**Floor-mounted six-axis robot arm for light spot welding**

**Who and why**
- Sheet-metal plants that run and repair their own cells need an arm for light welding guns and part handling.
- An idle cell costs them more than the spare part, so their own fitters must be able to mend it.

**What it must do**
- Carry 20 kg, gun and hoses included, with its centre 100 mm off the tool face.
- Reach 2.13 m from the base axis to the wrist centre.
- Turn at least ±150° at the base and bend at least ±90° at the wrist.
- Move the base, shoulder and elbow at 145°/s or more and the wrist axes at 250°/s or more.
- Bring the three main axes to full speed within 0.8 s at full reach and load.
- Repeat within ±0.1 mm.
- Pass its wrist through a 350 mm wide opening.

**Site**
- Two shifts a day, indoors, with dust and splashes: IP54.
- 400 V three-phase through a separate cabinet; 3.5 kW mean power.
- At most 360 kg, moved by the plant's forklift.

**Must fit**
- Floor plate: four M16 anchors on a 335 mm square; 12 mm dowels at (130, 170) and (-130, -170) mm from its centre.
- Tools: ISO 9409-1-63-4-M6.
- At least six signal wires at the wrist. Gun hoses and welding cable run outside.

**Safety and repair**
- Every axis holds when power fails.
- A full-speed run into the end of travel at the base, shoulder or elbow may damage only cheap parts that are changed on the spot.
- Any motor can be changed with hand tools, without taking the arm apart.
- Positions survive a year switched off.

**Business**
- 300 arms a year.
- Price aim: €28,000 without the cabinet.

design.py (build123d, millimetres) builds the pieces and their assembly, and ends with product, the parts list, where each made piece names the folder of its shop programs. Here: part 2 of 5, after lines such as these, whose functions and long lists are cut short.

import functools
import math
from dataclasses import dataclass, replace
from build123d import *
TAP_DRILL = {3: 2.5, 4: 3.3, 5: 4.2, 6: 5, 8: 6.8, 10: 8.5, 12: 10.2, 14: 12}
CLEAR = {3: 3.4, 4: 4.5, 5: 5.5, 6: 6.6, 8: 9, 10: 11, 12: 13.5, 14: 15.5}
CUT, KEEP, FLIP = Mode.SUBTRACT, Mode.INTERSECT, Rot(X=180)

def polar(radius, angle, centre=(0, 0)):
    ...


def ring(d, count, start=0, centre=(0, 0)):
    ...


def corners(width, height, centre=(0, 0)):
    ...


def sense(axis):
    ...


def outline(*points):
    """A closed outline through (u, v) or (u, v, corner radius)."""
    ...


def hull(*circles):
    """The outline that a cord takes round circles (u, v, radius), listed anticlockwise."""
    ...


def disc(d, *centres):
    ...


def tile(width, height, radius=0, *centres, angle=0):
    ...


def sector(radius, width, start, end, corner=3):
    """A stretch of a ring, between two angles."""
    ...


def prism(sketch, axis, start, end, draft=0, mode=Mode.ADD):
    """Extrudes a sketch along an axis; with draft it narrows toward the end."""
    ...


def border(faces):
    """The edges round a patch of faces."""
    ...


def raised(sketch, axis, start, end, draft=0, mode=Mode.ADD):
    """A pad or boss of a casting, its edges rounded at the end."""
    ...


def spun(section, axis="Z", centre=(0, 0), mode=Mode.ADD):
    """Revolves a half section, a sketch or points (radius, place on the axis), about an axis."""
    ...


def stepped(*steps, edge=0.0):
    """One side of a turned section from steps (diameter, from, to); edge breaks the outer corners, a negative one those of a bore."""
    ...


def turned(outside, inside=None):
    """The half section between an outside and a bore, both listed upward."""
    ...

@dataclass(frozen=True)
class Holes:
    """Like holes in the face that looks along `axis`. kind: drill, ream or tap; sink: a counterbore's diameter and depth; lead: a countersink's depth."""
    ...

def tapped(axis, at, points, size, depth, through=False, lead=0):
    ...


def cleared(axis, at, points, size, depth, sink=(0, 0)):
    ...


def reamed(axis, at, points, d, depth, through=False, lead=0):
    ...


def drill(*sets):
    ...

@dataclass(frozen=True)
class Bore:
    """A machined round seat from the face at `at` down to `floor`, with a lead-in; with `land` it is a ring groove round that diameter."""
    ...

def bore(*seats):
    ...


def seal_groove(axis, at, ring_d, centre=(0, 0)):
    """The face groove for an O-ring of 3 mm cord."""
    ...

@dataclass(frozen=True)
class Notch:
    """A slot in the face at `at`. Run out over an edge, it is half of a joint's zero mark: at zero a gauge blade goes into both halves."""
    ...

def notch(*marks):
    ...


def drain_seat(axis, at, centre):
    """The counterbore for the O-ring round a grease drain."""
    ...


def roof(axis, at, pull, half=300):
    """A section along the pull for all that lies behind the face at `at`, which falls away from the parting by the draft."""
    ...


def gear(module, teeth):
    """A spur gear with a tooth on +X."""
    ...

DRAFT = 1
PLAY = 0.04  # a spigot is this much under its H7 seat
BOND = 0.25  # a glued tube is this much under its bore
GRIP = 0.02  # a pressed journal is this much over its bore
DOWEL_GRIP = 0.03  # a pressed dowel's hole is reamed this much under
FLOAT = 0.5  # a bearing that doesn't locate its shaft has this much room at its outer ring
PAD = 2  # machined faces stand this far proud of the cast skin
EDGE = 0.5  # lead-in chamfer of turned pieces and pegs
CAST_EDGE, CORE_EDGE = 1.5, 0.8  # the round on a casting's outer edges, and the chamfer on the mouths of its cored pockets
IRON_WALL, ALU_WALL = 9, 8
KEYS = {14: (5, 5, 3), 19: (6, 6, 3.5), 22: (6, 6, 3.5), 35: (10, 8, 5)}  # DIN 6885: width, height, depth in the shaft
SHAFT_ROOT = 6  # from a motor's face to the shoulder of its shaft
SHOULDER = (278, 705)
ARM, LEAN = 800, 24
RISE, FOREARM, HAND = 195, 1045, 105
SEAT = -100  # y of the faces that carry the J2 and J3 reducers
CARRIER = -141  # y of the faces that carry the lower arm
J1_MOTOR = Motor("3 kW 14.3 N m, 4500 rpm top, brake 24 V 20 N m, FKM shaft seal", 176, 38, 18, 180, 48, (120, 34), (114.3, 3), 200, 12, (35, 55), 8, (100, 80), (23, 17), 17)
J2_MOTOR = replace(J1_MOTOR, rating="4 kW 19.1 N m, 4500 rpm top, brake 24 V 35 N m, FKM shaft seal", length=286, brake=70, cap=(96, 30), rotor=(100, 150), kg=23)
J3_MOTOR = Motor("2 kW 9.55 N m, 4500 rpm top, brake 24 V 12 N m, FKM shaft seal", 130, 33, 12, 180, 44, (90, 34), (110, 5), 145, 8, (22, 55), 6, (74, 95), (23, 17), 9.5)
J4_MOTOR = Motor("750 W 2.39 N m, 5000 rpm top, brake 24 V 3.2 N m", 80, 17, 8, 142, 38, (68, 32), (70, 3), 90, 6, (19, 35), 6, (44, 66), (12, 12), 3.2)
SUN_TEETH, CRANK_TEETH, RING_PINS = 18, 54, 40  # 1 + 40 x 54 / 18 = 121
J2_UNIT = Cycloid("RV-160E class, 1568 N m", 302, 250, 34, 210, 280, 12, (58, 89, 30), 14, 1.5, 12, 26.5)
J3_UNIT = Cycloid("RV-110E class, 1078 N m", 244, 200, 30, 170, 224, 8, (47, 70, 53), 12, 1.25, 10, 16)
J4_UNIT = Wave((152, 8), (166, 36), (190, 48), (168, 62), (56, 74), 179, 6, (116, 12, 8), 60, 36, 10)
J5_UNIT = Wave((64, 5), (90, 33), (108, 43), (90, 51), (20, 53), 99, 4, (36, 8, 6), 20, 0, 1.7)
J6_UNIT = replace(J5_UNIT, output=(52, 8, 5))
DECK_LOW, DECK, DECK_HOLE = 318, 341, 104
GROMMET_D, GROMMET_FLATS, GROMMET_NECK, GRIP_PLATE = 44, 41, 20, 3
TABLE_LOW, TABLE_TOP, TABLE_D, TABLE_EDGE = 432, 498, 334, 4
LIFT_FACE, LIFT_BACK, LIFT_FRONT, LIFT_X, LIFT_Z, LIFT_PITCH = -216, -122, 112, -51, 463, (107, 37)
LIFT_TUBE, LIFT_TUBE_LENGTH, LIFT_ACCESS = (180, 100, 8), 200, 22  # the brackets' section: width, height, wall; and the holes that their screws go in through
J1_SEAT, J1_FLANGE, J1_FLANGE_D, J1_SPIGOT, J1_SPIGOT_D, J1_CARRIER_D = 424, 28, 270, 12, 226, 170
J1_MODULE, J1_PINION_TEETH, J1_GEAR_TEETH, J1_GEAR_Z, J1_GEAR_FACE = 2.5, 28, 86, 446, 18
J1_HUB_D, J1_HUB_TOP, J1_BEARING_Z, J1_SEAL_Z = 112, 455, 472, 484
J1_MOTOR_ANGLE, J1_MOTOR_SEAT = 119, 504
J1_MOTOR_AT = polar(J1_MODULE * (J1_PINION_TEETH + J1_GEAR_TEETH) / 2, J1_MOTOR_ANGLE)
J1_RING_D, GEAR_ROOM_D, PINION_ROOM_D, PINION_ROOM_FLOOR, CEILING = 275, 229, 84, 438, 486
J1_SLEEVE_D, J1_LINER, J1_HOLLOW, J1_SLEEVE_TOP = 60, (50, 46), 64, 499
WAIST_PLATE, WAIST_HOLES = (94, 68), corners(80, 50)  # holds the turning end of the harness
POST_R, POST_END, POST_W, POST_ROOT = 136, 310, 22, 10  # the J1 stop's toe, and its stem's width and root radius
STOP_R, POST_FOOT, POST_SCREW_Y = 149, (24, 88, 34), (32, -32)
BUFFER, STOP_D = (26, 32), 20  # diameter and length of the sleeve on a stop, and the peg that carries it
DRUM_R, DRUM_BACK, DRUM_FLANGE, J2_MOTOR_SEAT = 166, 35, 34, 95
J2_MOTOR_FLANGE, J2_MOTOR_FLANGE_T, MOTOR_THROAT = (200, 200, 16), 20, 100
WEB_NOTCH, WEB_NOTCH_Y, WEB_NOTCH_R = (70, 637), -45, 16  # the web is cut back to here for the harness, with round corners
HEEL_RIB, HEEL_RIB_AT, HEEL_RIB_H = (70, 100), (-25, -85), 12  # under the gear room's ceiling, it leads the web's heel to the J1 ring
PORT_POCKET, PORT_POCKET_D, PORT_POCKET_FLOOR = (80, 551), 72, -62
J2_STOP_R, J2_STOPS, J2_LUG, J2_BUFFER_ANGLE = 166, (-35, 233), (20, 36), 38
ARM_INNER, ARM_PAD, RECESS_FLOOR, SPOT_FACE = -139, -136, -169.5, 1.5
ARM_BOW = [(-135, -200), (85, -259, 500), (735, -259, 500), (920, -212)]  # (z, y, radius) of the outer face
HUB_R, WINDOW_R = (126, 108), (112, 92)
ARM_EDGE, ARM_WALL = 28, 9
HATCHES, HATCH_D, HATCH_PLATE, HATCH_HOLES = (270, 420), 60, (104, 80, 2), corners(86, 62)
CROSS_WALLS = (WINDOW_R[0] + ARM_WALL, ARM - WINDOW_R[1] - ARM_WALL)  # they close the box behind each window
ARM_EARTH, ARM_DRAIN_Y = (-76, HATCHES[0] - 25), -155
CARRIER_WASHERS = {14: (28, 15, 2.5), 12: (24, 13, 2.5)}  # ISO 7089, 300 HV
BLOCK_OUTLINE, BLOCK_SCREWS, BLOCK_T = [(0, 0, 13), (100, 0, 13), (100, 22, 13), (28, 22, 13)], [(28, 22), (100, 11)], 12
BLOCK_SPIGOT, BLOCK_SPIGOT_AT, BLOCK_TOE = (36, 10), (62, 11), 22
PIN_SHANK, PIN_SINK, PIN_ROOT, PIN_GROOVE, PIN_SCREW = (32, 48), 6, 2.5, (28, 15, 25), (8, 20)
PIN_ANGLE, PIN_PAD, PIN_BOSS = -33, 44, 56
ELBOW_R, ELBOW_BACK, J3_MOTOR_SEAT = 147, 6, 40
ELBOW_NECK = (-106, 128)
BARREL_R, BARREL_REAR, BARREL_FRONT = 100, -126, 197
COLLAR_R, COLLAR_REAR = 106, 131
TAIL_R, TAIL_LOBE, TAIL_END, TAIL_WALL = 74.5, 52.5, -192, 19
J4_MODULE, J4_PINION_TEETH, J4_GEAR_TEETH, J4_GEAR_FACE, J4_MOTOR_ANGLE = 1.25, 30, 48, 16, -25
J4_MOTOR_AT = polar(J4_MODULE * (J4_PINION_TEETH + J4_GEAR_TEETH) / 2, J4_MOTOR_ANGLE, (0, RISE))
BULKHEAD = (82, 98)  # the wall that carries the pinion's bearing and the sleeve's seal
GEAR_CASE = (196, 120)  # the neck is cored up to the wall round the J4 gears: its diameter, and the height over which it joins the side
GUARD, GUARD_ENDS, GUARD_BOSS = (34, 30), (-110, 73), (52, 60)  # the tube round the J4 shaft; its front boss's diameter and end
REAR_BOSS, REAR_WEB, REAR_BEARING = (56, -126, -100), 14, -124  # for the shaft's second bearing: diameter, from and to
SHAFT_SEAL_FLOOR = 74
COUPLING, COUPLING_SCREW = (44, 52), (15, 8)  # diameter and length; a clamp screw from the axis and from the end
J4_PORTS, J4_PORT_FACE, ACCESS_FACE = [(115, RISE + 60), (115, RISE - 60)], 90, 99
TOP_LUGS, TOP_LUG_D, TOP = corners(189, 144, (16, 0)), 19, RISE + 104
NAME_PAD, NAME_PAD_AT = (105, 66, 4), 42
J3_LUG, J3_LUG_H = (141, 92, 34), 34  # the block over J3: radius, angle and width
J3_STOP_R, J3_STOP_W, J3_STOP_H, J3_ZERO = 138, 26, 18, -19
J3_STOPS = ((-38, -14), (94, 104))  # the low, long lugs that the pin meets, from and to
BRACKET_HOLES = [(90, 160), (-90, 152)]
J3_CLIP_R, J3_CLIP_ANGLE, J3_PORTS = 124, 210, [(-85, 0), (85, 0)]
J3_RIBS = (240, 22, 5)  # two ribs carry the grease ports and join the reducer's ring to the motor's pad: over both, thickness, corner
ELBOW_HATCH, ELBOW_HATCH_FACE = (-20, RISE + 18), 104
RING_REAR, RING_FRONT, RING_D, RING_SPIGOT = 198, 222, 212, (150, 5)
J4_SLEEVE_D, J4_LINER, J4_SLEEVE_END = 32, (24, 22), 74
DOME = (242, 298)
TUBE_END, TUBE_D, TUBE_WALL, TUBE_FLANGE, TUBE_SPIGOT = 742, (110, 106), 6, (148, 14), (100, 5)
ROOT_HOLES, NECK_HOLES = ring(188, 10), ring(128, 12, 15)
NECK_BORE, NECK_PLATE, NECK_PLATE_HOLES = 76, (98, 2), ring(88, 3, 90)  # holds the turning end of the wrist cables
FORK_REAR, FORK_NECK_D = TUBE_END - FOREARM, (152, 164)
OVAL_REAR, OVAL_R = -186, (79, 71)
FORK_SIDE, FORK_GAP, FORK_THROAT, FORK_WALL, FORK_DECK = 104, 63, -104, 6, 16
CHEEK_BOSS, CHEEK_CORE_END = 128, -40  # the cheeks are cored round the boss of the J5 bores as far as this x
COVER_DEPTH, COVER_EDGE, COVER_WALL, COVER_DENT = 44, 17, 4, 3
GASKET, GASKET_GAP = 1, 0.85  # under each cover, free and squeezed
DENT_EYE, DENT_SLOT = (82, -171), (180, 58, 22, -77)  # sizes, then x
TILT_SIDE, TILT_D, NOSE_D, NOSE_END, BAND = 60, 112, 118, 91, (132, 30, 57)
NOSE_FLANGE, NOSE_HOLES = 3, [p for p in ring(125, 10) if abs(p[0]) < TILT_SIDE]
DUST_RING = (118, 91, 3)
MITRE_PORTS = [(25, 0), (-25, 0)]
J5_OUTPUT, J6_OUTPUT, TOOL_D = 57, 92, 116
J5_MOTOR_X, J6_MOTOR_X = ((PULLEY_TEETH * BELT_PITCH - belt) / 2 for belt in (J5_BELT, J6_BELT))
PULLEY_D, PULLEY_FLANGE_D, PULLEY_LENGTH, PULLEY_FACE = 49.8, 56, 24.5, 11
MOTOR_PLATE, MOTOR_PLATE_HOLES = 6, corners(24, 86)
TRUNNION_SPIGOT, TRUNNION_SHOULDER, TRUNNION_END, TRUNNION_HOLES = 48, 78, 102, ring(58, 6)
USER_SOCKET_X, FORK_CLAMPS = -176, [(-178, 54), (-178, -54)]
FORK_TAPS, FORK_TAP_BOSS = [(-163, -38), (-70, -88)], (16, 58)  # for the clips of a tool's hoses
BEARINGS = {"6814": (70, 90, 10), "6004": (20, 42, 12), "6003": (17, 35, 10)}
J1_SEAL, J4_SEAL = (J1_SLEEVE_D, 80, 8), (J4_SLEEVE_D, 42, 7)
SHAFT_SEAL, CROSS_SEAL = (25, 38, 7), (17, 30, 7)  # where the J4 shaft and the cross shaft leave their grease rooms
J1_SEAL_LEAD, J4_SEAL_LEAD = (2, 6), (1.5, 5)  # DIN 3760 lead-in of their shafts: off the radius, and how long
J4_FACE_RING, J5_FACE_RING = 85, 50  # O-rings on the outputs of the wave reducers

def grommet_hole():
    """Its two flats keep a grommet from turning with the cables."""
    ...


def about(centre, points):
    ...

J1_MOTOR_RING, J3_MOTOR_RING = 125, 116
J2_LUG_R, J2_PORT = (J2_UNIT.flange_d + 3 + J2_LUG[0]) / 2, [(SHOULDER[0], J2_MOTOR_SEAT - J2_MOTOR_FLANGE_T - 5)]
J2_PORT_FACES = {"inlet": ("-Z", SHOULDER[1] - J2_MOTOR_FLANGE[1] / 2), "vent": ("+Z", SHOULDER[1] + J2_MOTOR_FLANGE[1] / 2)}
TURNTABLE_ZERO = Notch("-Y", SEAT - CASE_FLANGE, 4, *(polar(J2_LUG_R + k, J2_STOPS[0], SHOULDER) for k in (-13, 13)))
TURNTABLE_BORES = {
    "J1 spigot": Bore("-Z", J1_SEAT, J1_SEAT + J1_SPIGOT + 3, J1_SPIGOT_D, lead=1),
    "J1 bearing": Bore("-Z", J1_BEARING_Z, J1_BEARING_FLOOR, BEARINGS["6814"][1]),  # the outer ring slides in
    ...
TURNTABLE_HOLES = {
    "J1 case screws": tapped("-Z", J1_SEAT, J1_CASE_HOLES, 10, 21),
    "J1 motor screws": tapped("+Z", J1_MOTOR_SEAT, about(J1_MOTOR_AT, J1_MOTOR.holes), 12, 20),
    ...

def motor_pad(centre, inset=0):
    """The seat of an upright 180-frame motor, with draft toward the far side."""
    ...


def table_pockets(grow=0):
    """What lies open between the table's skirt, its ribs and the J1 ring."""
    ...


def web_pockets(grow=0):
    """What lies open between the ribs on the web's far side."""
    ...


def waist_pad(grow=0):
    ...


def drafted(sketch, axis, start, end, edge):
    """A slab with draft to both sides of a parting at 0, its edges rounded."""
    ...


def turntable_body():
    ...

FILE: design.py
@functools.cache
def turntable_rooms():
    """The cored spaces."""
    with BuildPart() as under:
        prism(table_pockets(), "Z", TABLE_LOW, CEILING - 1)
        prism(table_pockets(CORE_EDGE), "Z", TABLE_LOW, TABLE_LOW + 2 * CORE_EDGE, 45)
        prism(disc(30, *about(J1_MOTOR_AT, J1_MOTOR.holes)), "Z", J1_BEARING_Z, CEILING, mode=CUT)
    with BuildPart() as gears:
        top = J1_SEAT + J1_SPIGOT + 2
        spun([(0, top), (GEAR_ROOM_D / 2, top), (GEAR_ROOM_D / 2, CEILING, 5), (70, CEILING, 4), (64, J1_BEARING_Z), (0, J1_BEARING_Z)])
        prism(disc(PINION_ROOM_D, J1_MOTOR_AT), "Z", PINION_ROOM_FLOOR + 0.5, J1_MOTOR_SEAT)
        raised(tile(*HEEL_RIB, 0, HEEL_RIB_AT), "Z", CEILING, CEILING - HEEL_RIB_H, 45, CUT)
    with BuildPart() as cutback:
        prism(outline((-100, TABLE_TOP + 1), (WEB_NOTCH[0], TABLE_TOP + 1), WEB_NOTCH, polar(150, 150, WEB_NOTCH)), "Y", WEB_NOTCH_Y, DRUM_BACK)
        fillet(cutback.faces().sort_by(Axis.Y)[0].edges(), WEB_NOTCH_R)
    with BuildPart() as far:
        floor = SEAT + PAD + IRON_WALL + 1
        prism(web_pockets(), "Y", floor, J2_MOTOR_SEAT - J2_MOTOR_FLANGE_T)
        mouths = web_pockets(CORE_EDGE) - tile(*(size + 2 for size in J2_MOTOR_FLANGE), SHOULDER)
        prism(mouths, "Y", DRUM_BACK, DRUM_BACK - 2 * CORE_EDGE, 45)
        add(cutback.part)
        for seat in (motor_pad(J1_MOTOR_AT), waist_pad()):
            raised(seat, "Z", TABLE_TOP, J1_MOTOR_SEAT, mode=CUT)
        back, body_r, neck = SEAT + DRUM_FLANGE, J2_UNIT.body_d / 2, MOTOR_THROAT / 2 + IRON_WALL
        funnel = [(body_r + 11, back, 6), (body_r + 9, back + 12), (body_r, -33, 8), (neck, -19, 10), (neck, J2_MOTOR_SEAT), (0, J2_MOTOR_SEAT)]
        spun([(0, floor), (DRUM_R - 6, floor), (DRUM_R - 6, back), *funnel], "Y", SHOULDER, CUT)
        prism(disc(20, *J2_PORT), "Z", *(at for _, at in J2_PORT_FACES.values()), mode=CUT)
        prism(disc(PORT_POCKET_D + 2 * IRON_WALL, PORT_POCKET), "Y", floor, PORT_POCKET_FLOOR + IRON_WALL, mode=CUT)
        prism(tile(26, 44, 0, (PORT_POCKET[0] - 4, TABLE_TOP + 8)), "Y", floor, PORT_POCKET_FLOOR, mode=CUT)
    with BuildPart() as shoulder:
        mouth, throat = SEAT + J2_UNIT.depth, MOTOR_THROAT / 2
        spun([(0, mouth), (113, mouth), (113, -41, 4), (throat, -27, 14), (throat, J2_MOTOR_SEAT), (0, J2_MOTOR_SEAT)], "Y", SHOULDER)
    return {"under": under.part, "gears": gears.part, "far": far.part, "shoulder": shoulder.part}


def make_turntable():
    with BuildPart() as turntable:
        add(turntable_body())
        for room in turntable_rooms().values():
            add(room, mode=CUT)
        bore(*TURNTABLE_BORES.values())
        drill(*TURNTABLE_HOLES.values())
        notch(TURNTABLE_ZERO)
    return turntable.part


def make_waist_plate():
    """Is bedded in sealant on a cast pad."""
    with BuildPart() as plate:
        prism(tile(*WAIST_PLATE, 7), "Z", 0, GRIP_PLATE)
        prism(grommet_hole(), "Z", 0, GRIP_PLATE, mode=CUT)
        prism(disc(CLEAR[5], *WAIST_HOLES), "Z", 0, GRIP_PLATE, mode=CUT)
    return plate.part


def make_lift_bracket():
    """A pocket for one fork of the forklift, its inner side on z = 0. It is taken off before the arm runs."""
    width, height, wall = LIFT_TUBE
    middle, screws_at = (0, width / 2), corners(*LIFT_PITCH)
    with BuildPart() as bracket:
        section = tile(height, width, 2.5 * wall, middle) - tile(height - 2 * wall, width - 2 * wall, 1.5 * wall, middle)
        prism(section, "X", -LIFT_TUBE_LENGTH / 2, LIFT_TUBE_LENGTH / 2)
        prism(disc(CLEAR[12], *screws_at), "Z", 0, wall, mode=CUT)
        prism(disc(LIFT_ACCESS, *screws_at), "Z", width - wall, width, mode=CUT)
    return bracket.part


# The stop post has the end of its toe at the origin; its foot is set back to clear the J1 reducer's flange.
POST_LENGTH, POST_STEP = J1_SEAT - POST_END, J1_SEAT - POST_END - J1_FLANGE - 2
POST_BACK, POST_FRONT = POST_R - STOP_R - POST_FOOT[0] / 2, STOP_D / 2 + 2
POST_HOLES = cleared("+Z", POST_LENGTH, [(POST_R - STOP_R, y) for y in POST_SCREW_Y], 14, POST_FOOT[2])


def post_outline(low):
    shoulder = POST_LENGTH - POST_FOOT[2]
    side = [(POST_W / 2, low), (POST_W / 2, shoulder, POST_ROOT), (POST_FOOT[1] / 2, shoulder), (POST_FOOT[1] / 2, POST_LENGTH)]
    return outline(*side, *((-y, *more) for y, *more in side[::-1]))


def make_stop_post():
    """The J1 stop. It holds the drive's peak torque; in a crash at full speed its stem bends and takes the energy, and it is changed."""
    with BuildPart() as post:
        prism(post_outline(BUFFER[1]), "X", POST_BACK, POST_FRONT)
        prism(tile(POST_FOOT[0], POST_FOOT[1], 0, (POST_BACK + 1.5 * POST_FOOT[0], 0)), "Z", POST_STEP, POST_LENGTH, mode=CUT)
        peg(STOP_D, "Z", BUFFER[1], 0)
        drill(POST_HOLES)
    return post.part


# ---------------------------------------------------------------- lower arm


def on_arm(points, z):
    """A pattern that is given upright, seen from the leaning arm at z along it."""
    return [polar(math.hypot(u, v), math.degrees(math.atan2(v, u)) - LEAN, (0, z)) for u, v in points]


def by_toe(points):
    """Places on the stop block, seen from the arm."""
    return [(*polar(u, J2_BUFFER_ANGLE, polar(J2_STOP_R + v, 90 + J2_BUFFER_ANGLE)), *more) for u, v, *more in points]


def arm_side(z):
    """Half the arm's width."""
    return HUB_R[0] + (HUB_R[1] - HUB_R[0]) * max(z, 0) / ARM


PIN_AT = polar(J3_STOP_R, PIN_ANGLE - 90, (0, ARM))
ARM_ENDS = (("J2", J2_UNIT, 0), ("J3", J3_UNIT, ARM))
ARM_DRAINS = {joint: on_arm(unit.drain, z)[0] for joint, unit, z in ARM_ENDS}
PIN_FLOOR = ARM_PAD - PIN_SINK - PIN_SHANK[1]
PIN_SCREW_AT = (PIN_FLOOR + sum(PIN_GROOVE[1:]) / 2, PIN_AT[1])
DRAIN_SEATS = {f"{joint} drain ring": drain_seat("+Y", CARRIER, p) for joint, p in ARM_DRAINS.items()}
ARM_BORES = {
    **{f"{joint} pilot": Bore("+Y", ARM_PAD, CARRIER, unit.carrier_d, (0, z)) for joint, unit, z in ARM_ENDS},
    "stop block seat": Bore("+Y", ARM_PAD, ARM_PAD - BLOCK_SPIGOT[1] - 1, BLOCK_SPIGOT[0], *by_toe([BLOCK_SPIGOT_AT])),
    "stop pin seat": Bore("+Y", ARM_PAD, PIN_FLOOR, PIN_SHANK[0], PIN_AT),
}
ARM_HOLES = {
    **{
        f"{joint} carrier screws": cleared("-Y", RECESS_FLOOR, on_arm(unit.carrier_holes, z), unit.cluster_screw, CARRIER - RECESS_FLOOR, (CARRIER_WASHERS[unit.cluster_screw][0] + 0.5, SPOT_FACE))
        for joint, unit, z in ARM_ENDS
    },
    "fixture seats": Holes("+Y", CARRIER, [p for _, unit, z in ARM_ENDS for p in on_arm(unit.carrier_holes[3::5], z)], 22, 5, angle=118),
    "dowels": reamed("+Y", CARRIER, [p for _, unit, z in ARM_ENDS for p in on_arm(unit.dowel, z)], 10 - DOWEL_GRIP, CARRIER - RECESS_FLOOR, True),
    "hatch screws": tapped("+Y", ARM_PAD, [p for z in HATCHES for p in about((0, z), HATCH_HOLES)], 5, 12, True),
    "earth screw": tapped("+Y", ARM_PAD, [ARM_EARTH], 5, 12, True),
    "stop block screws": tapped("+Y", ARM_PAD, by_toe(BLOCK_SCREWS), 12, 26),
    "stop pin screw": tapped("-X", -arm_side(PIN_AT[1]), [PIN_SCREW_AT], PIN_SCREW[0], arm_side(PIN_AT[1]) + PIN_AT[0] - PIN_GROOVE[0] / 2, True),
    "drains": Holes("+Y", CARRIER, list(ARM_DRAINS.values()), TAP_DRILL[8], CARRIER - ARM_DRAIN_Y + 4),
    **{f"{joint} drain passage": Holes("-X", -arm_side(z), [(ARM_DRAIN_Y, z)], TAP_DRILL[8], arm_side(z) + x - 1) for joint, (x, z) in ARM_DRAINS.items()},
    **{f"{joint} grease outlet": tapped("-X", -arm_side(z), [(ARM_DRAIN_Y, z)], 8, 12) for joint, (_, z) in ARM_DRAINS.items()},
}
# With the arm upright and the forearm square to it, these face the notches in the front stop lugs.
ARM_ZEROS = [Notch("+Y", ARM_PAD, 10, polar(r - 7, angle, (0, z)), polar(r + 12, angle, (0, z))) for r, angle, z in zip(HUB_R, (J2_STOPS[0], J3_ZERO), (0, ARM))]


def block_pad(grow):
    return hull(*((x, z, r + grow) for x, z, r in by_toe(BLOCK_OUTLINE)))


def bowed(plan, inset, start):
    """The arm between its flat inner face and its bowed outer one."""
    with BuildPart() as beam:
        prism(plan, "Y", start, -280, DRAFT)
        bow = [(y + inset, z, *(r - inset for r in radius)) for z, y, *radius in ARM_BOW]
        prism(outline(*bow, (0, bow[-1][1]), (0, bow[0][1])), "X", -200, 200, mode=KEEP)
        fillet(border([face for face in beam.faces() if face.normal_at().Y < -0.8]), ARM_EDGE - inset)
    return beam.part


@functools.cache
def arm_body():
    with BuildPart() as body:
        add(bowed(hull((0, 0, HUB_R[0]), (0, ARM, HUB_R[1])), 0, ARM_INNER))
        fillet(body.faces().sort_by(Axis.Y)[-1].edges(), 5)
        for r, z in zip(WINDOW_R, (0, ARM)):
            spun([(0, RECESS_FLOOR), (r - 3, RECESS_FLOOR, 4), (r + 0.5, -275), (0, -275)], "Y", (0, z), CUT)
            fillet(body.edges(Select.NEW), CAST_EDGE)
        for _, unit, z in ARM_ENDS:
            prism(disc(unit.carrier_d + 20, (0, z)), "Y", ARM_INNER, ARM_PAD, 10)
        raised(disc(PIN_PAD, PIN_AT) + disc(28, ARM_EARTH), "Y", ARM_INNER, ARM_PAD, 10)
        raised(block_pad(2), "Y", ARM_INNER, ARM_PAD, 10)
        for z in HATCHES:
            raised(tile(HATCH_PLATE[0] + 4, HATCH_PLATE[1] + 4, 10, (0, z)), "Y", ARM_INNER, ARM_PAD, 10)
    return body.part


@functools.cache
def arm_room():
    """Between the cross walls of the hubs' recesses lies a closed box that the harness runs through."""
    floor, thin = RECESS_FLOOR, ARM_INNER - ARM_WALL
    with BuildPart() as room:
        add(bowed(hull((0, 50, HUB_R[0] - ARM_WALL - 1), (0, ARM - 45, HUB_R[1] - ARM_WALL + 1)), ARM_WALL, thin))
        for z, way in ((0, 1), (ARM, -1)):
            prism(outline((0, z - 150 * way), (floor, z - 150 * way), (floor, z + 125 * way), (thin + 2, z + 205 * way), (0, z + 205 * way)), "X", -150, 150, mode=CUT)
        prism(tile(300, ARM_WALL, 0, *((0, z) for z in CROSS_WALLS)), "Y", ARM_INNER, -280, mode=CUT)
        boss_x, boss_z = PIN_AT[0] + PIN_BOSS / 2, PIN_AT[1] - PIN_BOSS / 2
        prism(outline((-150, boss_z), (boss_x, boss_z, PIN_BOSS / 2), (boss_x, CROSS_WALLS[1]), (-150, CROSS_WALLS[1])), "Y", thin, PIN_FLOOR - ARM_WALL, mode=CUT)
        prism(block_pad(2), "Y", thin, floor - 6, mode=CUT)
        for z in HATCHES:
            prism(disc(HATCH_D, (0, z)), "Y", ARM_PAD, thin - 1)
    return room.part


def make_lower_arm():
    with BuildPart() as arm:
        add(arm_body())
        add(arm_room(), mode=CUT)
        bore(*ARM_BORES.values(), *DRAIN_SEATS.values())
        drill(*ARM_HOLES.values())
        notch(*ARM_ZEROS)
    return arm.part


BLOCK_HOLES = cleared("+Y", BLOCK_T, BLOCK_SCREWS, 12, BLOCK_T)


def peg(d, axis, root, tip, centre=(0, 0)):
    """A round peg with a lead-in at its tip."""
    spun([(0, root), (d / 2, root), (d / 2, tip - math.copysign(EDGE, tip - root)), (d / 2 - EDGE, tip), (0, tip)], axis, centre)


def make_stop_block():
    """The J2 stop. Its spigot takes the blow into the arm; at twice the drive's peak torque the block bends, and is changed."""
    with BuildPart() as block:
        prism(hull(*BLOCK_OUTLINE), "Y", 0, BLOCK_T)
        peg(STOP_D, "Y", BLOCK_T, BLOCK_T + BLOCK_TOE)
        peg(spigot(BLOCK_SPIGOT[0]), "Y", 0, -BLOCK_SPIGOT[1], BLOCK_SPIGOT_AT)
        drill(BLOCK_HOLES)
    return block.part


PIN_LENGTH = PIN_SHANK[1] + PIN_SINK + BUFFER[1]
PIN_OUTSIDE = [(PIN_SHANK[0] - PLAY, 0, PIN_GROOVE[1]), PIN_GROOVE, (PIN_SHANK[0] - PLAY, PIN_GROOVE[2], PIN_SHANK[1]), (STOP_D, PIN_SHANK[1], PIN_LENGTH)]


def make_stop_pin():
    """The J3 stop. In a crash its stem bends at about 30 kN, takes a full-speed blow in four degrees and spares the lugs; it is then changed."""
    with BuildPart() as pin:
        turn(PIN_OUTSIDE)
        fillet(pin.edges().filter_by(GeomType.CIRCLE).filter_by(lambda edge: abs(edge.radius - STOP_D / 2) < 0.01).sort_by(Axis.Z)[0], PIN_ROOT)
    return pin.part


def make_hatch_plate():
    """Is bedded in sealant on a machined pad."""
    with BuildPart() as plate:
        prism(tile(*HATCH_PLATE[:2], 8), "Z", 0, HATCH_PLATE[2])
        prism(grommet_hole(), "Z", 0, HATCH_PLATE[2], mode=CUT)
        prism(disc(CLEAR[5], *HATCH_HOLES), "Z", 0, HATCH_PLATE[2], mode=CUT)
    return plate.part


# ---------------------------------------------------------------- elbow housing

J4_AXIS = (0, RISE)
J4_SEAT = RING_REAR - J4_UNIT.flange[1]
J3_CLIP_AT = polar(J3_CLIP_R, J3_CLIP_ANGLE)
REAR_BEARING_FLOOR = REAR_BEARING + BEARINGS["6004"][2] + FLOAT
ACCESS_AT = (TAIL_END + SHAFT_ROOT + 4 + COUPLING[1] - COUPLING_SCREW[1], J4_MOTOR_AT[1] - COUPLING_SCREW[0])  # to the coupling's front clamp screw
ELBOW_ZEROS = {
    "J3": Notch("-Y", SEAT - J3_STOP_H, 4, *(polar(J3_STOP_R + k, J3_ZERO) for k in (-16, 16))),
    "J4": Notch("+X", BARREL_FRONT, 8, (COLLAR_R - 3, RISE), (COLLAR_R + 4, RISE)),
}

ELBOW_BORES = {
    "J3 spigot": Bore("-Y", SEAT, SEAT + J3_UNIT.depth + 2, J3_UNIT.body_d, lead=1),
    "J3 motor": Bore("+Y", J3_MOTOR_SEAT, J3_MOTOR_SEAT - 7, J3_MOTOR.pilot[0]),
    "J3 motor ring": seal_groove("+Y", J3_MOTOR_SEAT, J3_MOTOR_RING),
    "J4 mouth": Bore("+X", BARREL_FRONT, J4_SEAT, J4_UNIT.flange[0] + 4, J4_AXIS),
    "J4 spigot": Bore("+X", J4_SEAT, COLLAR_REAR - 4, J4_UNIT.pilot[0], J4_AXIS),
    "bulkhead": Bore("+X", BULKHEAD[1] + 6, BULKHEAD[1], J4_UNIT.pilot[0] - 2, J4_AXIS, 0),
    "J4 seal": Bore("+X", BULKHEAD[1], BULKHEAD[1] - J4_SEAL[2], J4_SEAL[1], J4_AXIS),
    "J4 sleeve": Bore("+X", BULKHEAD[1] - J4_SEAL[2], BULKHEAD[0] - 1, J4_SLEEVE_D + 3, J4_AXIS, 0),
    "J4 bearing": Bore("+X", BULKHEAD[1], BULKHEAD[1] - BEARINGS["6004"][2], BEARINGS["6004"][1], J4_MOTOR_AT),
    "shaft seal": Bore("+X", BULKHEAD[1] - BEARINGS["6004"][2], SHAFT_SEAL_FLOOR, SHAFT_SEAL[1], J4_MOTOR_AT),
    "guard's front": Bore("+X", SHAFT_SEAL_FLOOR, GUARD_BOSS[1] - 1, GUARD[0] + BOND, J4_MOTOR_AT, 0),
    "J4 motor": Bore("-X", TAIL_END, TAIL_END + 5, J4_MOTOR.pilot[0], J4_MOTOR_AT),
    "rear bearing": Bore("-X", REAR_BOSS[1], REAR_BEARING_FLOOR, BEARINGS["6004"][1], J4_MOTOR_AT),  # the outer ring floats
    "guard's rear": Bore("-X", REAR_BEARING_FLOOR, REAR_BOSS[2] + 1, GUARD[0] + BOND, J4_MOTOR_AT, 0),
}
ELBOW_HOLES = {
    "J3 case screws": tapped("-Y", SEAT, J3_UNIT.case_holes, 8, 20),
    "bracket screws": tapped("-Y", SEAT + PAD, BRACKET_HOLES, 6, 9),
    "J3 motor screws": tapped("+Y", J3_MOTOR_SEAT, J3_MOTOR.holes, 8, 20),
    "clip screw": tapped("+Y", ELBOW_BACK + PAD, [J3_CLIP_AT], 6, ALU_WALL + PAD, True),
    "hatch screws": tapped("+Y", ELBOW_HATCH_FACE, about(ELBOW_HATCH, HATCH_HOLES), 5, 10),
    "J4 case screws": tapped("+X", J4_SEAT, about(J4_AXIS, J4_UNIT.case_holes), 6, 15),
    "bearing screws": tapped("+X", BULKHEAD[1], [polar(25, J4_MOTOR_ANGLE + a, J4_MOTOR_AT) for a in (100, -100)], 5, 10),
    "J4 motor screws": tapped("-X", TAIL_END, about(J4_MOTOR_AT, J4_MOTOR.holes), 6, 14),
    "top lugs": tapped("+Z", TOP - 1, TOP_LUGS, 10, 15, lead=1),
    "J3 passages": Holes("+Y", ELBOW_BACK, J3_PORTS, TAP_DRILL[8], 48, through=True),
    "J3 grease ports": tapped("+Y", ELBOW_BACK, J3_PORTS, 8, 12),
    "J4 passages": Holes("+Y", J4_PORT_FACE, J4_PORTS, TAP_DRILL[8], 31, through=True),
    "J4 grease ports": tapped("+Y", J4_PORT_FACE, J4_PORTS, 8, 12),
    "coupling access": tapped("+Y", ACCESS_FACE, [ACCESS_AT], 12, 17, True),
}


def elbow_outline(inset=0):
    with BuildSketch() as side:
        Circle(ELBOW_R - inset)
        add(outline((ELBOW_NECK[0] + inset, 0), (ELBOW_NECK[1] - inset, 0), (ELBOW_NECK[1] - inset, RISE), (ELBOW_NECK[0] + inset, RISE)))
        fillet(side.vertices().filter_by_position(Axis.Y, 20, ELBOW_R), 24 + inset)
    return side.sketch


def tail_outline(inset=0):
    return hull((*J4_AXIS, TAIL_R - inset), (*J4_MOTOR_AT, TAIL_LOBE - inset))


def elbow_cup(wall):
    return [(0, SEAT + J3_UNIT.depth), (94 + wall, SEAT + J3_UNIT.depth), (94 + wall, -44 + wall / 2, 8), (50 + wall, 2 + wall / 2, 8), (50 + wall, J3_MOTOR_SEAT), (0, J3_MOTOR_SEAT)]


@functools.cache
def elbow_body():
    with BuildPart() as top:
        for x in {x for x, _ in TOP_LUGS}:
            prism(hull((x, TOP_LUGS[2][1], TOP_LUG_D / 2), (x, 0, TOP_LUG_D / 2 + 1.5), (x, TOP_LUGS[0][1], TOP_LUG_D / 2), (x, 0, TOP_LUG_D / 2 + 1.5)), "Z", RISE + 40, TOP + 2)
        u, v = (size / 2 - NAME_PAD[2] for size in NAME_PAD[:2])
        end = [(u, -v, NAME_PAD[2]), (NAME_PAD[0] / 2 + 1 - v, 0, v), (u, v, NAME_PAD[2])]
        prism(hull(*((NAME_PAD_AT + side * x, side * y, r) for side in (1, -1) for x, y, r in end)), "Z", RISE + 40, TOP + 2)
        prism(roof("+Z", TOP, "Y"), "X", -200, 200, mode=KEEP)
        fillet(border(top.faces().filter_by_position(Axis.Z, TOP - PAD, TOP)), CAST_EDGE)
    with BuildPart() as body:
        add(drafted(elbow_outline(), "Y", SEAT + PAD, ELBOW_BACK, 4))
        barrel = [(0, BARREL_REAR - 4), (BARREL_R, BARREL_REAR + 2, 9), (BARREL_R, COLLAR_REAR - 4), (COLLAR_R, COLLAR_REAR + 2, 4), (COLLAR_R, BARREL_FRONT), (0, BARREL_FRONT)]
        spun(barrel, "X", J4_AXIS)
        raised(tail_outline(), "X", BARREL_REAR + 9, TAIL_END)
        add(top.part)
        prism(disc(J3_UNIT.flange_d), "Y", SEAT + PAD, SEAT)
        raised(tile(J3_STOP_W, J3_LUG[2], 3, polar(*J3_LUG[:2]), angle=J3_LUG[1]), "Y", SEAT + 8, SEAT - J3_LUG_H, 2)
        for ends in J3_STOPS:
            raised(sector(J3_STOP_R, J3_STOP_W, *ends), "Y", SEAT + 8, SEAT - J3_STOP_H, 2)
        raised(tile(138, 138, 14), "Y", ELBOW_BACK, J3_MOTOR_SEAT, DRAFT)
        prism(disc(22, J3_CLIP_AT), "Y", ELBOW_BACK, ELBOW_BACK + PAD)
        raised(disc(22, *J4_PORTS), "Y", 66, J4_PORT_FACE, 2)
        raised(disc(24, ACCESS_AT), "Y", ACCESS_FACE - 14, ACCESS_FACE, 2)
        raised(tile(HATCH_PLATE[0] + 8, HATCH_PLATE[1] + 8, 12, ELBOW_HATCH), "Y", 60, ELBOW_HATCH_FACE, 3)
    return body.part

@functools.cache
def elbow_rooms():
    """The cored spaces."""
    with BuildPart() as neck:
        prism(elbow_outline(ALU_WALL + 1), "Y", SEAT + PAD + ALU_WALL, ELBOW_BACK - ALU_WALL)
        prism(disc(GEAR_CASE[0], J4_AXIS) + tile(*GEAR_CASE, 0, J4_AXIS), "X", BULKHEAD[0], BARREL_FRONT, mode=CUT)
    with BuildPart() as barrel:
        inner = BARREL_R - ALU_WALL
        spun([(0, BARREL_REAR + 8), (inner, BARREL_REAR + 10, 6), (inner, BULKHEAD[0], 6), (0, BULKHEAD[0])], "X", J4_AXIS)
        prism(tail_outline(ALU_WALL), "X", TAIL_END + TAIL_WALL, BARREL_REAR + 20)
        prism(disc(56, J4_MOTOR_AT), "X", TAIL_END, TAIL_END + TAIL_WALL)
        add(neck.part)
        spun(elbow_cup(ALU_WALL), "Y", mode=CUT)
        spun([(0, SEAT), (122, SEAT), (122, SEAT + 29, 5), (108, SEAT + 38), (0, SEAT + 42)], "Y", mode=CUT)
        prism(tile(*J3_RIBS), "Y", SEAT, ELBOW_BACK, mode=CUT)
        prism(disc(20, *BRACKET_HOLES), "Y", SEAT, SEAT + 21, mode=CUT)
        prism(disc(GUARD_BOSS[0], J4_MOTOR_AT), "X", GUARD_BOSS[1], BULKHEAD[0], mode=CUT)
        prism(disc(REAR_BOSS[0], J4_MOTOR_AT), "X", *REAR_BOSS[1:], mode=CUT)
        prism(hull((*J4_MOTOR_AT, REAR_BOSS[0] / 2), (*polar(BARREL_R, J4_MOTOR_ANGLE, J4_AXIS), 40)), "X", REAR_BOSS[1], REAR_BOSS[1] + REAR_WEB, mode=CUT)
        prism(disc(18, *about(ELBOW_HATCH, HATCH_HOLES)), "Y", ELBOW_HATCH_FACE - 17, ELBOW_HATCH_FACE, mode=CUT)
        prism(disc(HATCH_D, ELBOW_HATCH), "Y", 60, ELBOW_HATCH_FACE)
    with BuildPart() as gears:
        spun([(0, BULKHEAD[1] + 3), (88, BULKHEAD[1] + 3, 5), (88, COLLAR_REAR - 2, 5), (0, COLLAR_REAR - 2)], "X", J4_AXIS)
    with BuildPart() as drum:
        spun(elbow_cup(0), "Y")
    return {"barrel": barrel.part, "gears": gears.part, "drum": drum.part}


def make_elbow_housing():
    with BuildPart() as housing:
        add(elbow_body())
        for room in elbow_rooms().values():
            add(room, mode=CUT)
        bore(*ELBOW_BORES.values())
        drill(*ELBOW_HOLES.values())
        notch(*ELBOW_ZEROS.values())
    return housing.part


# ---------------------------------------------------------------- forearm tube, along z

ROOT_DOWEL_R, ROOT_DOWEL_ANGLE = 94, 18
ROOT_DOWEL, NECK_DOWEL = [polar(ROOT_DOWEL_R, ROOT_DOWEL_ANGLE)], [polar(64, 0)]
ROOT_SLOT = Notch("-Z", RING_FRONT, 8.5, *(polar(ROOT_DOWEL_R + k, ROOT_DOWEL_ANGLE) for k in (-0.5, 0.5)), 6)  # the pilot centres, the dowel only clocks
ROOT_GRIP, TUBE_COLLAR = 16, 114
TUBE_OUTSIDE = [
    (RING_D / 2, RING_FRONT, CAST_EDGE),
    (RING_D / 2, DOME[0], 30),
    (TUBE_D[0] / 2, DOME[1], 30),
    (TUBE_D[1] / 2, TUBE_END - TUBE_FLANGE[1] - 12, 4),
    (TUBE_COLLAR / 2, TUBE_END - TUBE_FLANGE[1] - 4),
    (TUBE_COLLAR / 2, TUBE_END - TUBE_FLANGE[1]),
    (TUBE_FLANGE[0] / 2, TUBE_END - TUBE_FLANGE[1], CAST_EDGE),
    (TUBE_FLANGE[0] / 2, TUBE_END, CAST_EDGE),
    ((TUBE_SPIGOT[0] - PLAY) / 2, TUBE_END),
    *stepped((TUBE_SPIGOT[0] - PLAY, TUBE_END, TUBE_END + TUBE_SPIGOT[1]), edge=0.5)[2:],
]
TUBE_INSIDE = [(70, RING_FRONT), (70, DOME[0] + 20, 20), (TUBE_D[0] / 2 - TUBE_WALL, DOME[1] - 5, 30), (TUBE_D[1] / 2 - TUBE_WALL, TUBE_END - 40), (NECK_BORE / 2, TUBE_END - 16), (NECK_BORE / 2, TUBE_END + TUBE_SPIGOT[1])]
TUBE_SEAT = Bore("-Z", RING_FRONT, RING_FRONT + RING_SPIGOT[1] + 2, RING_SPIGOT[0])
TUBE_HOLES = {
    "root screws": cleared("+Z", DOME[0] + 24, ROOT_HOLES, 8, DOME[0] + 24 - RING_FRONT, (14, DOME[0] + 24 - RING_FRONT - ROOT_GRIP)),
    "root dowel": reamed("-Z", RING_FRONT, [ROOT_SLOT.end], ROOT_SLOT.width, 9),
    "neck screws": cleared("+Z", TUBE_END, NECK_HOLES, 6, TUBE_FLANGE[1]),
    "neck dowel": reamed("+Z", TUBE_END, NECK_DOWEL, 6 - DOWEL_GRIP, TUBE_FLANGE[1], True),
    "plate screws": tapped("+Z", TUBE_END + TUBE_SPIGOT[1], NECK_PLATE_HOLES, 4, 10),
}


def make_forearm_tube():
    with BuildPart() as tube:
        spun(turned(TUBE_OUTSIDE, TUBE_INSIDE))
        bore(TUBE_SEAT)
        drill(*TUBE_HOLES.values())
        notch(ROOT_SLOT)
    return tube.part


def make_neck_plate():
    with BuildPart() as plate:
        prism(disc(NECK_PLATE[0]), "Z", 0, NECK_PLATE[1])
        prism(grommet_hole(), "Z", 0, NECK_PLATE[1], mode=CUT)
        prism(disc(CLEAR[4], *NECK_PLATE_HOLES), "Z", 0, NECK_PLATE[1], mode=CUT)
    return plate.part


# ---------------------------------------------------------------- wrist fork, covers and tilt housing

# Six screws a cover
COVER_HOLES = [p for side in (1, -1) for p in (polar(OVAL_R[0] - 8, side * 115, (OVAL_REAR, 0)), (OVAL_REAR / 2, side * (sum(OVAL_R) / 2 - 8)), polar(OVAL_R[1] - 8, side * 48))]
J5_SEAT = J5_OUTPUT + J5_UNIT.case[1]
RETAINER_HOLES = J5_UNIT.case_holes[::2]
FORK_ZERO = Notch("+Y", FORK_SIDE, 10, (OVAL_R[1] - 0.5, 0), (OVAL_R[1] + 4, 0))

FORK_BORES = {
    "reducer flange": Bore("+Y", FORK_SIDE, J5_SEAT, J5_UNIT.flange[0] + 2),
    "reducer": Bore("+Y", J5_SEAT, FORK_GAP - 2, J5_UNIT.case[0]),
    "retainer flange": Bore("-Y", -FORK_SIDE, -J5_SEAT, J5_UNIT.flange[0] + 2),
    "bearing": Bore("-Y", -J5_SEAT, 2 - FORK_GAP, BEARINGS["6814"][1]),  # one bore with the reducer's; the outer ring floats
    "neck": Bore("-X", FORK_REAR, FORK_REAR + TUBE_SPIGOT[1] + NECK_PLATE[1] + 4, TUBE_SPIGOT[0]),
}
FORK_HOLES = {
    "reducer screws": tapped("+Y", J5_SEAT, J5_UNIT.case_holes, 4, 11.5),
    "J5 plate screws": tapped("+Y", FORK_SIDE, about((J5_MOTOR_X, 0), MOTOR_PLATE_HOLES), 5, 11.5),
    "far cover screws": tapped("+Y", FORK_SIDE, COVER_HOLES, 4, 11.5),
    "retainer screws": tapped("-Y", -J5_SEAT, RETAINER_HOLES, 4, 11.5),
    "J6 plate screws": tapped("-Y", -FORK_SIDE, about((J6_MOTOR_X, 0), MOTOR_PLATE_HOLES), 5, 11.5),
    "near cover screws": tapped("-Y", -FORK_SIDE, COVER_HOLES, 4, 11.5),
    "neck screws": tapped("-X", FORK_REAR, NECK_HOLES, 6, 13),
    "neck dowel": reamed("-X", FORK_REAR, NECK_DOWEL, 6, 9),
    "fixture holes": Holes("+Y", FORK_SIDE, FORK_CLAMPS, 9, 2 * FORK_SIDE, through=True),
    "hose clips": tapped("+Z", OVAL_R[0], FORK_TAPS, 6, 13),
    "user socket": tapped("+Z", OVAL_R[0], [(USER_SOCKET_X, 0)], 12, FORK_WALL + 2, True),
}


def oval(inset=0):
    return hull((OVAL_REAR, 0, OVAL_R[0] - inset), (0, 0, OVAL_R[1] - inset))


def fork_gap(grow=0):
    """Clears the room between the cheeks, with draft from the middle plane."""
    for side in (1, -1):
        gap = [(FORK_THROAT - grow - k, FORK_GAP + grow + k, z) for k, z in ((0, 0), (1.5, side * 90))]
        loft([Plane.XY.offset(z) * tile(400, 2 * half, 12 + grow, (x + 200, 0)) for x, half, z in gap], mode=CUT)


@functools.cache
def fork_body():
    with BuildPart() as body:
        prism(oval(), "Y", -FORK_SIDE, FORK_SIDE)
        rear, front = (d / 2 for d in FORK_NECK_D)
        spun([(0, FORK_REAR), (rear, FORK_REAR, CAST_EDGE), (front, FORK_REAR + 46, 40), (front - 1, FORK_REAR + 68, 20), (front - 14, OVAL_REAR - 6), (0, OVAL_REAR - 6)], "X")
        fork_gap()
        fillet(border(body.faces().filter_by(GeomType.BSPLINE)), CAST_EDGE)
    return body.part


@functools.cache
def fork_room():
    """The motor room with its windows."""
    inner = FORK_SIDE - FORK_DECK
    with BuildPart() as room:
        prism(oval(FORK_WALL), "Y", -inner, inner)
        fillet([e for face in room.faces().filter_by(Axis.Y) for e in face.edges()], 5)
        fork_gap(FORK_WALL)
        prism(disc(CHEEK_BOSS) + tile(200, 200, 0, (CHEEK_CORE_END + 100, 0)), "Y", -inner, inner, mode=CUT)
        spun([(0, FORK_REAR), (44, FORK_REAR), (44, FORK_REAR + 20), (FORK_NECK_D[0] / 2 - 6, FORK_REAR + 24, 6), (FORK_NECK_D[0] / 2 - 3, FORK_REAR + 66), (62, OVAL_REAR - 8), (0, OVAL_REAR - 8)], "X")
        prism(disc(FORK_TAP_BOSS[0], *FORK_TAPS), "Z", FORK_TAP_BOSS[1], OVAL_R[0], mode=CUT)
        prism(tile(J6_MOTOR_X - J5_MOTOR_X + 68, 68, 6, ((J5_MOTOR_X + J6_MOTOR_X) / 2, 0)), "Y", -FORK_SIDE, FORK_SIDE)
        for side in (1, -1):
            prism(disc(20, *FORK_CLAMPS), "Y", side * (FORK_SIDE - 7), side * FORK_SIDE)
    return room.part


def make_wrist_fork():
    with BuildPart() as fork:
        add(fork_body())
        add(fork_room(), mode=CUT)
        bore(*FORK_BORES.values())
        drill(*FORK_HOLES.values())
        notch(FORK_ZERO)
    return fork.part


COVER_GRIP = 24
COVER_SCREWS = cleared("+Z", COVER_DEPTH, COVER_HOLES, 4, COVER_DEPTH, (8, COVER_DEPTH - COVER_GRIP))


def dished(inset, depth):
    with BuildPart() as dish:
        prism(oval(inset), "Z", 0, depth, 1.5)
        fillet(dish.faces().sort_by(Axis.Z)[-1].edges(), COVER_EDGE - inset)
    return dish.part


def keyhole():
    """The dent in the cover's face."""
    with BuildSketch() as dent:
        add(disc(DENT_EYE[0], (DENT_EYE[1], 0)))
        add(tile(*DENT_SLOT[:3], (DENT_SLOT[3], 0)))
        fillet(dent.vertices().filter_by_position(Axis.X, -150, -135), 20)
    return dent.sketch


def cover_body():
    with BuildPart() as body:
        add(dished(0, COVER_DEPTH))
        prism(keyhole(), "Z", COVER_DEPTH, COVER_DEPTH - COVER_DENT, 30, CUT)
    return body.part


def cover_room():
    with BuildPart() as room:
        add(dished(COVER_WALL, COVER_DEPTH - COVER_WALL - 1))
        prism(offset(keyhole(), COVER_WALL, mode=Mode.PRIVATE), "Z", COVER_DEPTH - 1, COVER_DEPTH - COVER_DENT - COVER_WALL, 20, CUT)
        for point in COVER_HOLES:
            prism(disc(16, point), "Z", COVER_DEPTH, -1, 2, CUT)
    return room.part


def make_wrist_cover():
    with BuildPart() as cover:
        add(cover_body())
        add(cover_room(), mode=CUT)
        drill(COVER_SCREWS)
    return cover.part


def make_cover_gasket():
    with BuildPart() as gasket:
        with BuildSketch():
            add(oval(0.3))
            with BuildSketch(mode=CUT) as opening:
                add(oval(COVER_WALL + 1))
                add(disc(13, *COVER_HOLES), mode=CUT)
                fillet(opening.vertices().filter_by(lambda v: min(math.dist((v.X, v.Y), p) for p in COVER_HOLES) < 6.6 and oval(COVER_WALL + 1).wire().distance_to(v) < 0.01), 1.5)
            add(disc(5, *COVER_HOLES), mode=CUT)
        extrude(amount=GASKET)
    return gasket.part


J6_SEAT = J6_OUTPUT - J6_UNIT.flange[1]
TILT_FLOOR, CLAMP_RING = 45, (47, 24, 3)  # y of the seat of the ring under the heads of the J5 output screws, and that ring

TILT_BORES = {
    "J5 output": Bore("+Y", TILT_SIDE, J5_OUTPUT, J5_UNIT.boss[0]),
    "J5 ring": seal_groove("+Y", J5_OUTPUT, J5_FACE_RING),
    "trunnion": Bore("-Y", -TILT_SIDE, -38, TRUNNION_SPIGOT),
    "screw seat": Bore("-Y", 38, TILT_FLOOR, TRUNNION_SPIGOT - 0.5, lead=0),
    "J6 mouth": Bore("+X", BAND[2], J6_SEAT, J6_UNIT.flange[0] + 1),
    "J6 spigot": Bore("+X", J6_SEAT, J6_SEAT - 10, J6_UNIT.pilot[0]),
}
TILT_HOLES = {
    "J5 output screws": cleared("+Y", J5_OUTPUT, J5_UNIT.output_holes, 6, J5_OUTPUT - TILT_FLOOR),
    "trunnion screws": tapped("-Y", -TILT_SIDE, TRUNNION_HOLES, 4, 11.5),
    "J6 case screws": tapped("+X", J6_SEAT, J6_UNIT.case_holes, 4, 11.5),
    "nose screws": tapped("+X", BAND[2], NOSE_HOLES, 3, 8),
    "grease ports": tapped("-X", -TILT_D / 2, MITRE_PORTS, 8, 10, True),
}


@functools.cache
def tilt_body():
    side = TILT_SIDE - PAD
    with BuildPart() as body:
        spun([(0, -side), (TILT_D / 2, -side + 2, 6), (TILT_D / 2, side - 2, 6), (0, side)], "Y")
        band, start, end = BAND
        spun([(0, 4), (46, 4), (band / 2, start, 6), (band / 2, end), (0, end)], "X")
        for way in "+-":
            prism(roof(way + "Y", sense(way) * (TILT_SIDE - 0.5), "Z"), "X", -100, 100, mode=KEEP)
        prism(disc(76), "Y", -TILT_SIDE, TILT_SIDE)
    return body.part


@functools.cache
def tilt_room():
    """The room of the mitre gears."""
    with BuildPart() as room:
        spun([(0, -42), (47, -42, 8), (47, 42, 8), (0, 42)], "Y")
        prism(disc(140), "X", 32, J6_SEAT, mode=CUT)
        spun([(0, 10), (40, 10), (40, J6_SEAT), (0, J6_SEAT)], "X")
    return room.part


def make_tilt_housing():
    with BuildPart() as housing:
        add(tilt_body())
        add(tilt_room(), mode=CUT)
        bore(*TILT_BORES.values())
        drill(*TILT_HOLES.values())
    return housing.part


CLAMP_RING_HOLES = cleared("+Z", CLAMP_RING[2], J5_UNIT.output_holes, 6, CLAMP_RING[2])


def make_clamp_ring():
    """Spreads the 14 kN of each J5 output screw, so that the casting bears 115 MPa and the joint keeps its grip."""
    with BuildPart() as ring_:
        turn([(CLAMP_RING[0], 0, CLAMP_RING[2])], [(CLAMP_RING[1], 0, CLAMP_RING[2])])
        drill(CLAMP_RING_HOLES)
    return ring_.part


# The nose sleeve shrouds the J6 reducer and is centred on its flange. Its notch is the zero of J5 and of J6.
NOSE_OUTSIDE = [(BAND[0], BAND[2], BAND[2] + NOSE_FLANGE), (NOSE_D, BAND[2] + NOSE_FLANGE, NOSE_END)]
NOSE_INSIDE, NOSE_FLATS = [(J6_UNIT.flange[0] + 0.1, BAND[2], NOSE_END)], 2 * TILT_SIDE - 1
NOSE_SCREWS = cleared("-Z", BAND[2], NOSE_HOLES, 3, NOSE_FLANGE)
NOSE_ZERO = Notch("+Z", NOSE_END, 10, (NOSE_D / 2 - 1.5, 0), (NOSE_D / 2 + 4, 0))


def make_nose_sleeve():
    with BuildPart() as sleeve:
        turn(NOSE_OUTSIDE, NOSE_INSIDE)
        prism(tile(NOSE_FLATS, 2 * BAND[0]), "Z", BAND[2], NOSE_END, mode=KEEP)
        drill(NOSE_SCREWS)
        notch(NOSE_ZERO)
    return sleeve.part


def make_dust_ring():
    """Covers the J5 reducer's joint in the far cheek."""
    return washer(*DUST_RING)


# ---------------------------------------------------------------- gears, shafts and other turned pieces

# No gear is quenched once its teeth are cut: all are finish hobbed in tempered steel, and the five fast ones are then nitrided.


@dataclass(frozen=True)
class Teeth:
    module: float
    count: int
    start: float
    end: float

    @property
    def tip_d(self):
        return self.module * (self.count + 2)


@dataclass(frozen=True)
class Keyway:
    """A keyway on +X for a shaft of diameter d."""

    d: float
    start: float
    end: float

    @property
    def width(self):
        return KEYS[self.d][0]

    @property
    def floor(self):
        return self.d / 2 - KEYS[self.d][2]

    @property
    def top(self):
        return self.floor + KEYS[self.d][1] + 0.3

    @property
    def place(self):
        return Pos(self.floor, 0, (self.start + self.end) / 2)


def spigot(d):
    return d - PLAY


def hob(teeth):
    with BuildSketch() as gaps:
        Circle(teeth.tip_d / 2 + 2)
        add(gear(teeth.module, teeth.count), mode=CUT)
    prism(gaps.sketch, "Z", teeth.start, teeth.end, mode=CUT)


def broach(key):
    prism(tile(key.top, key.width, 0, (key.top / 2, 0)), "Z", key.start, key.end, mode=CUT)


def key_outline(key, middle):
    half = (key.end - key.start - key.width) / 2
    return hull((0, middle - half, key.width / 2), (0, middle + half, key.width / 2))


def key_seat(*keys):
    for key in keys:
        prism(key_outline(key, (key.start + key.end) / 2), "X", key.floor, key.d, mode=CUT)


def motor_key(motor):
    return Keyway(motor.shaft[0], SHAFT_ROOT + 4, SHAFT_ROOT + 4 + {35: 36, 22: 28, 19: 20, 14: 16}[motor.shaft[0]])


CENTRE_TEETH = Teeth(J1_MODULE, J1_GEAR_TEETH, 0, J1_GEAR_FACE)
CENTRE_JOURNAL = (BEARINGS["6814"][0] + GRIP, J1_BEARING_Z - J1_GEAR_Z, J1_BEARING_Z - J1_GEAR_Z + BEARINGS["6814"][2])
CENTRE_PILOT = (J1_HUB_D, 6, J1_HUB_TOP - J1_GEAR_Z)
CENTRE_OUTSIDE = [(CENTRE_TEETH.tip_d, 0, J1_GEAR_FACE), (76, J1_GEAR_FACE, CENTRE_JOURNAL[1]), CENTRE_JOURNAL]
CENTRE_INSIDE = [(180, 0, 6), CENTRE_PILOT, (J1_HOLLOW, CENTRE_PILOT[2], CENTRE_JOURNAL[2])]
CENTRE_SCREWS = cleared("+Z", J1_GEAR_FACE, ring(96, 6), 6, J1_GEAR_FACE - CENTRE_PILOT[2])
CENTRE_VENTS = Holes("+Z", J1_GEAR_FACE, ring(146, 6, 30), 24, J1_GEAR_FACE - 6, through=True)


def turn(outside, inside=()):
    """Revolves steps (diameter, from, to), with lead-in chamfers; without bore steps the piece is solid."""
    spun(turned(stepped(*outside, edge=EDGE)))
    for step in inside:
        prism(disc(step[0]), "Z", *step[1:], mode=CUT)
    for k, (d, start, end) in enumerate(inside):
        for at, way, neighbour in ((start, 1, k - 1), (end, -1, k + 1)):
            opens = inside[neighbour][0] > d + 4 * EDGE if 0 <= neighbour < len(inside) else at in (outside[0][1], outside[-1][2])
            if opens:
                spun([(0, at), (d / 2 + EDGE, at), (d / 2, at + way * EDGE), (0, at + way * EDGE)], mode=CUT)


def make_centre_gear():
    with BuildPart() as wheel:
        turn(CENTRE_OUTSIDE, CENTRE_INSIDE)
        hob(CENTRE_TEETH)
        drill(CENTRE_SCREWS, CENTRE_VENTS)
    return wheel.part


# Motor pinions have z = 0 on their motor's face.
J1_PINION = Teeth(J1_MODULE, J1_PINION_TEETH, J1_MOTOR_SEAT - J1_GEAR_Z - J1_GEAR_FACE - 2, J1_MOTOR_SEAT - J1_GEAR_Z + 2)
J1_PINION_KEYWAY = Keyway(J1_MOTOR.shaft[0], SHAFT_ROOT, J1_MOTOR.shaft[1] + 0.5)
J1_PINION_OUTSIDE = [(52, SHAFT_ROOT, J1_PINION.start), (J1_PINION.tip_d, J1_PINION.start, J1_PINION.end)]
J1_PINION_INSIDE = [(J1_MOTOR.shaft[0], SHAFT_ROOT, J1_PINION_KEYWAY.end), (46, J1_PINION_KEYWAY.end, J1_PINION.end)]
PINION_WASHER, PULLEY_WASHER, WIDE_WASHER = (45, CLEAR[8], 3), (PULLEY_FLANGE_D, CLEAR[5], 2), (18, CLEAR[5], 2)


def make_j1_pinion():
    with BuildPart() as pinion:
        turn(J1_PINION_OUTSIDE, J1_PINION_INSIDE)
        hob(J1_PINION)
        broach(J1_PINION_KEYWAY)
    return pinion.part


def sun_sizes(motor, unit, seat):
    """Teeth, outside, bore and keyway of the pinion that drives a cycloidal reducer's three crank gears."""
    start, end = (seat - SEAT + z for z in unit.gears)
    teeth, (shaft, length) = Teeth(unit.module, SUN_TEETH, start - 2, end + 2), motor.shaft
    relief = (unit.module * (SUN_TEETH - 3), teeth.start - 16, teeth.start)  # the hob runs out here
    outside = [(shaft + 15, SHAFT_ROOT, length + 11), (teeth.tip_d, length + 11, relief[1]), relief, (teeth.tip_d, teeth.start, teeth.end)]
    inside = [(shaft, SHAFT_ROOT, length + 2), (CLEAR[motor.tip], length + 2, teeth.end)]
    return teeth, outside, inside, Keyway(shaft, SHAFT_ROOT, motor_key(motor).end + 1)


def chip_groove(keyway):
    """The groove in a blind socket into which the slotting tool runs out."""
    return math.ceil(2 * keyway.top + 1), keyway.end, keyway.end + 4


J2_SUN, J3_SUN = sun_sizes(J2_MOTOR, J2_UNIT, J2_MOTOR_SEAT), sun_sizes(J3_MOTOR, J3_UNIT, J3_MOTOR_SEAT)


def sun_pinion(teeth, outside, inside, keyway):
    with BuildPart() as pinion:
        turn(outside, inside)
        d, start, end = chip_groove(keyway)
        prism(disc(d), "Z", start, end, mode=CUT)
        hob(teeth)
        broach(keyway)
    return pinion.part


def make_j2_pinion():
    return sun_pinion(*J2_SUN)


def make_j3_pinion():
    return sun_pinion(*J3_SUN)


def washer(d, hole, thickness):
    with BuildPart() as ring_:
        prism(disc(d), "Z", 0, thickness)
        prism(disc(hole), "Z", 0, thickness, mode=CUT)
    return ring_.part


def make_pinion_washer():
    return washer(*PINION_WASHER)


def make_pulley_washer():
    return washer(*PULLEY_WASHER)


def seal_lead(d, tip, way, lead):
    """Tapers the end of a shaft that is pushed through a lip seal."""
    spun([(d / 2 - lead[0], tip), (d / 2 + lead[0], tip), (d / 2 + lead[0], tip - 2 * way * lead[1])], mode=CUT)


J1_SLEEVE_GROOVE = (J1_HOLLOW - 5, 5, 9)
J1_SEAL_LAND = (J1_SLEEVE_D, J1_SEAL_Z - 6 - DECK, J1_SLEEVE_TOP - DECK)  # hardened and ground
J1_SLEEVE_OUTSIDE = [(92, -6, 0), (J1_HOLLOW - PLAY, 0, J1_SLEEVE_GROOVE[1]), J1_SLEEVE_GROOVE, (J1_HOLLOW - PLAY, J1_SLEEVE_GROOVE[2], 14), (J1_SLEEVE_D + 1, 14, J1_SEAL_LAND[1]), J1_SEAL_LAND]
J1_SLEEVE_INSIDE = [(J1_LINER[0] + BOND, -6, J1_SLEEVE_TOP - DECK)]
J1_LINER_LENGTH = J1_SLEEVE_TOP - DECK + 10
J1_SLEEVE_SCREWS = cleared("-Z", -6, ring(78, 4, 45), 5, 6)


def make_j1_sleeve():
    with BuildPart() as sleeve:
        turn(J1_SLEEVE_OUTSIDE, J1_SLEEVE_INSIDE)
        seal_lead(J1_SLEEVE_D, J1_SEAL_LAND[2], 1, J1_SEAL_LEAD)
        drill(J1_SLEEVE_SCREWS)
    return sleeve.part


def make_j1_liner():
    """Keeps the twisting cables off the steel."""
    return washer(*J1_LINER, J1_LINER_LENGTH)
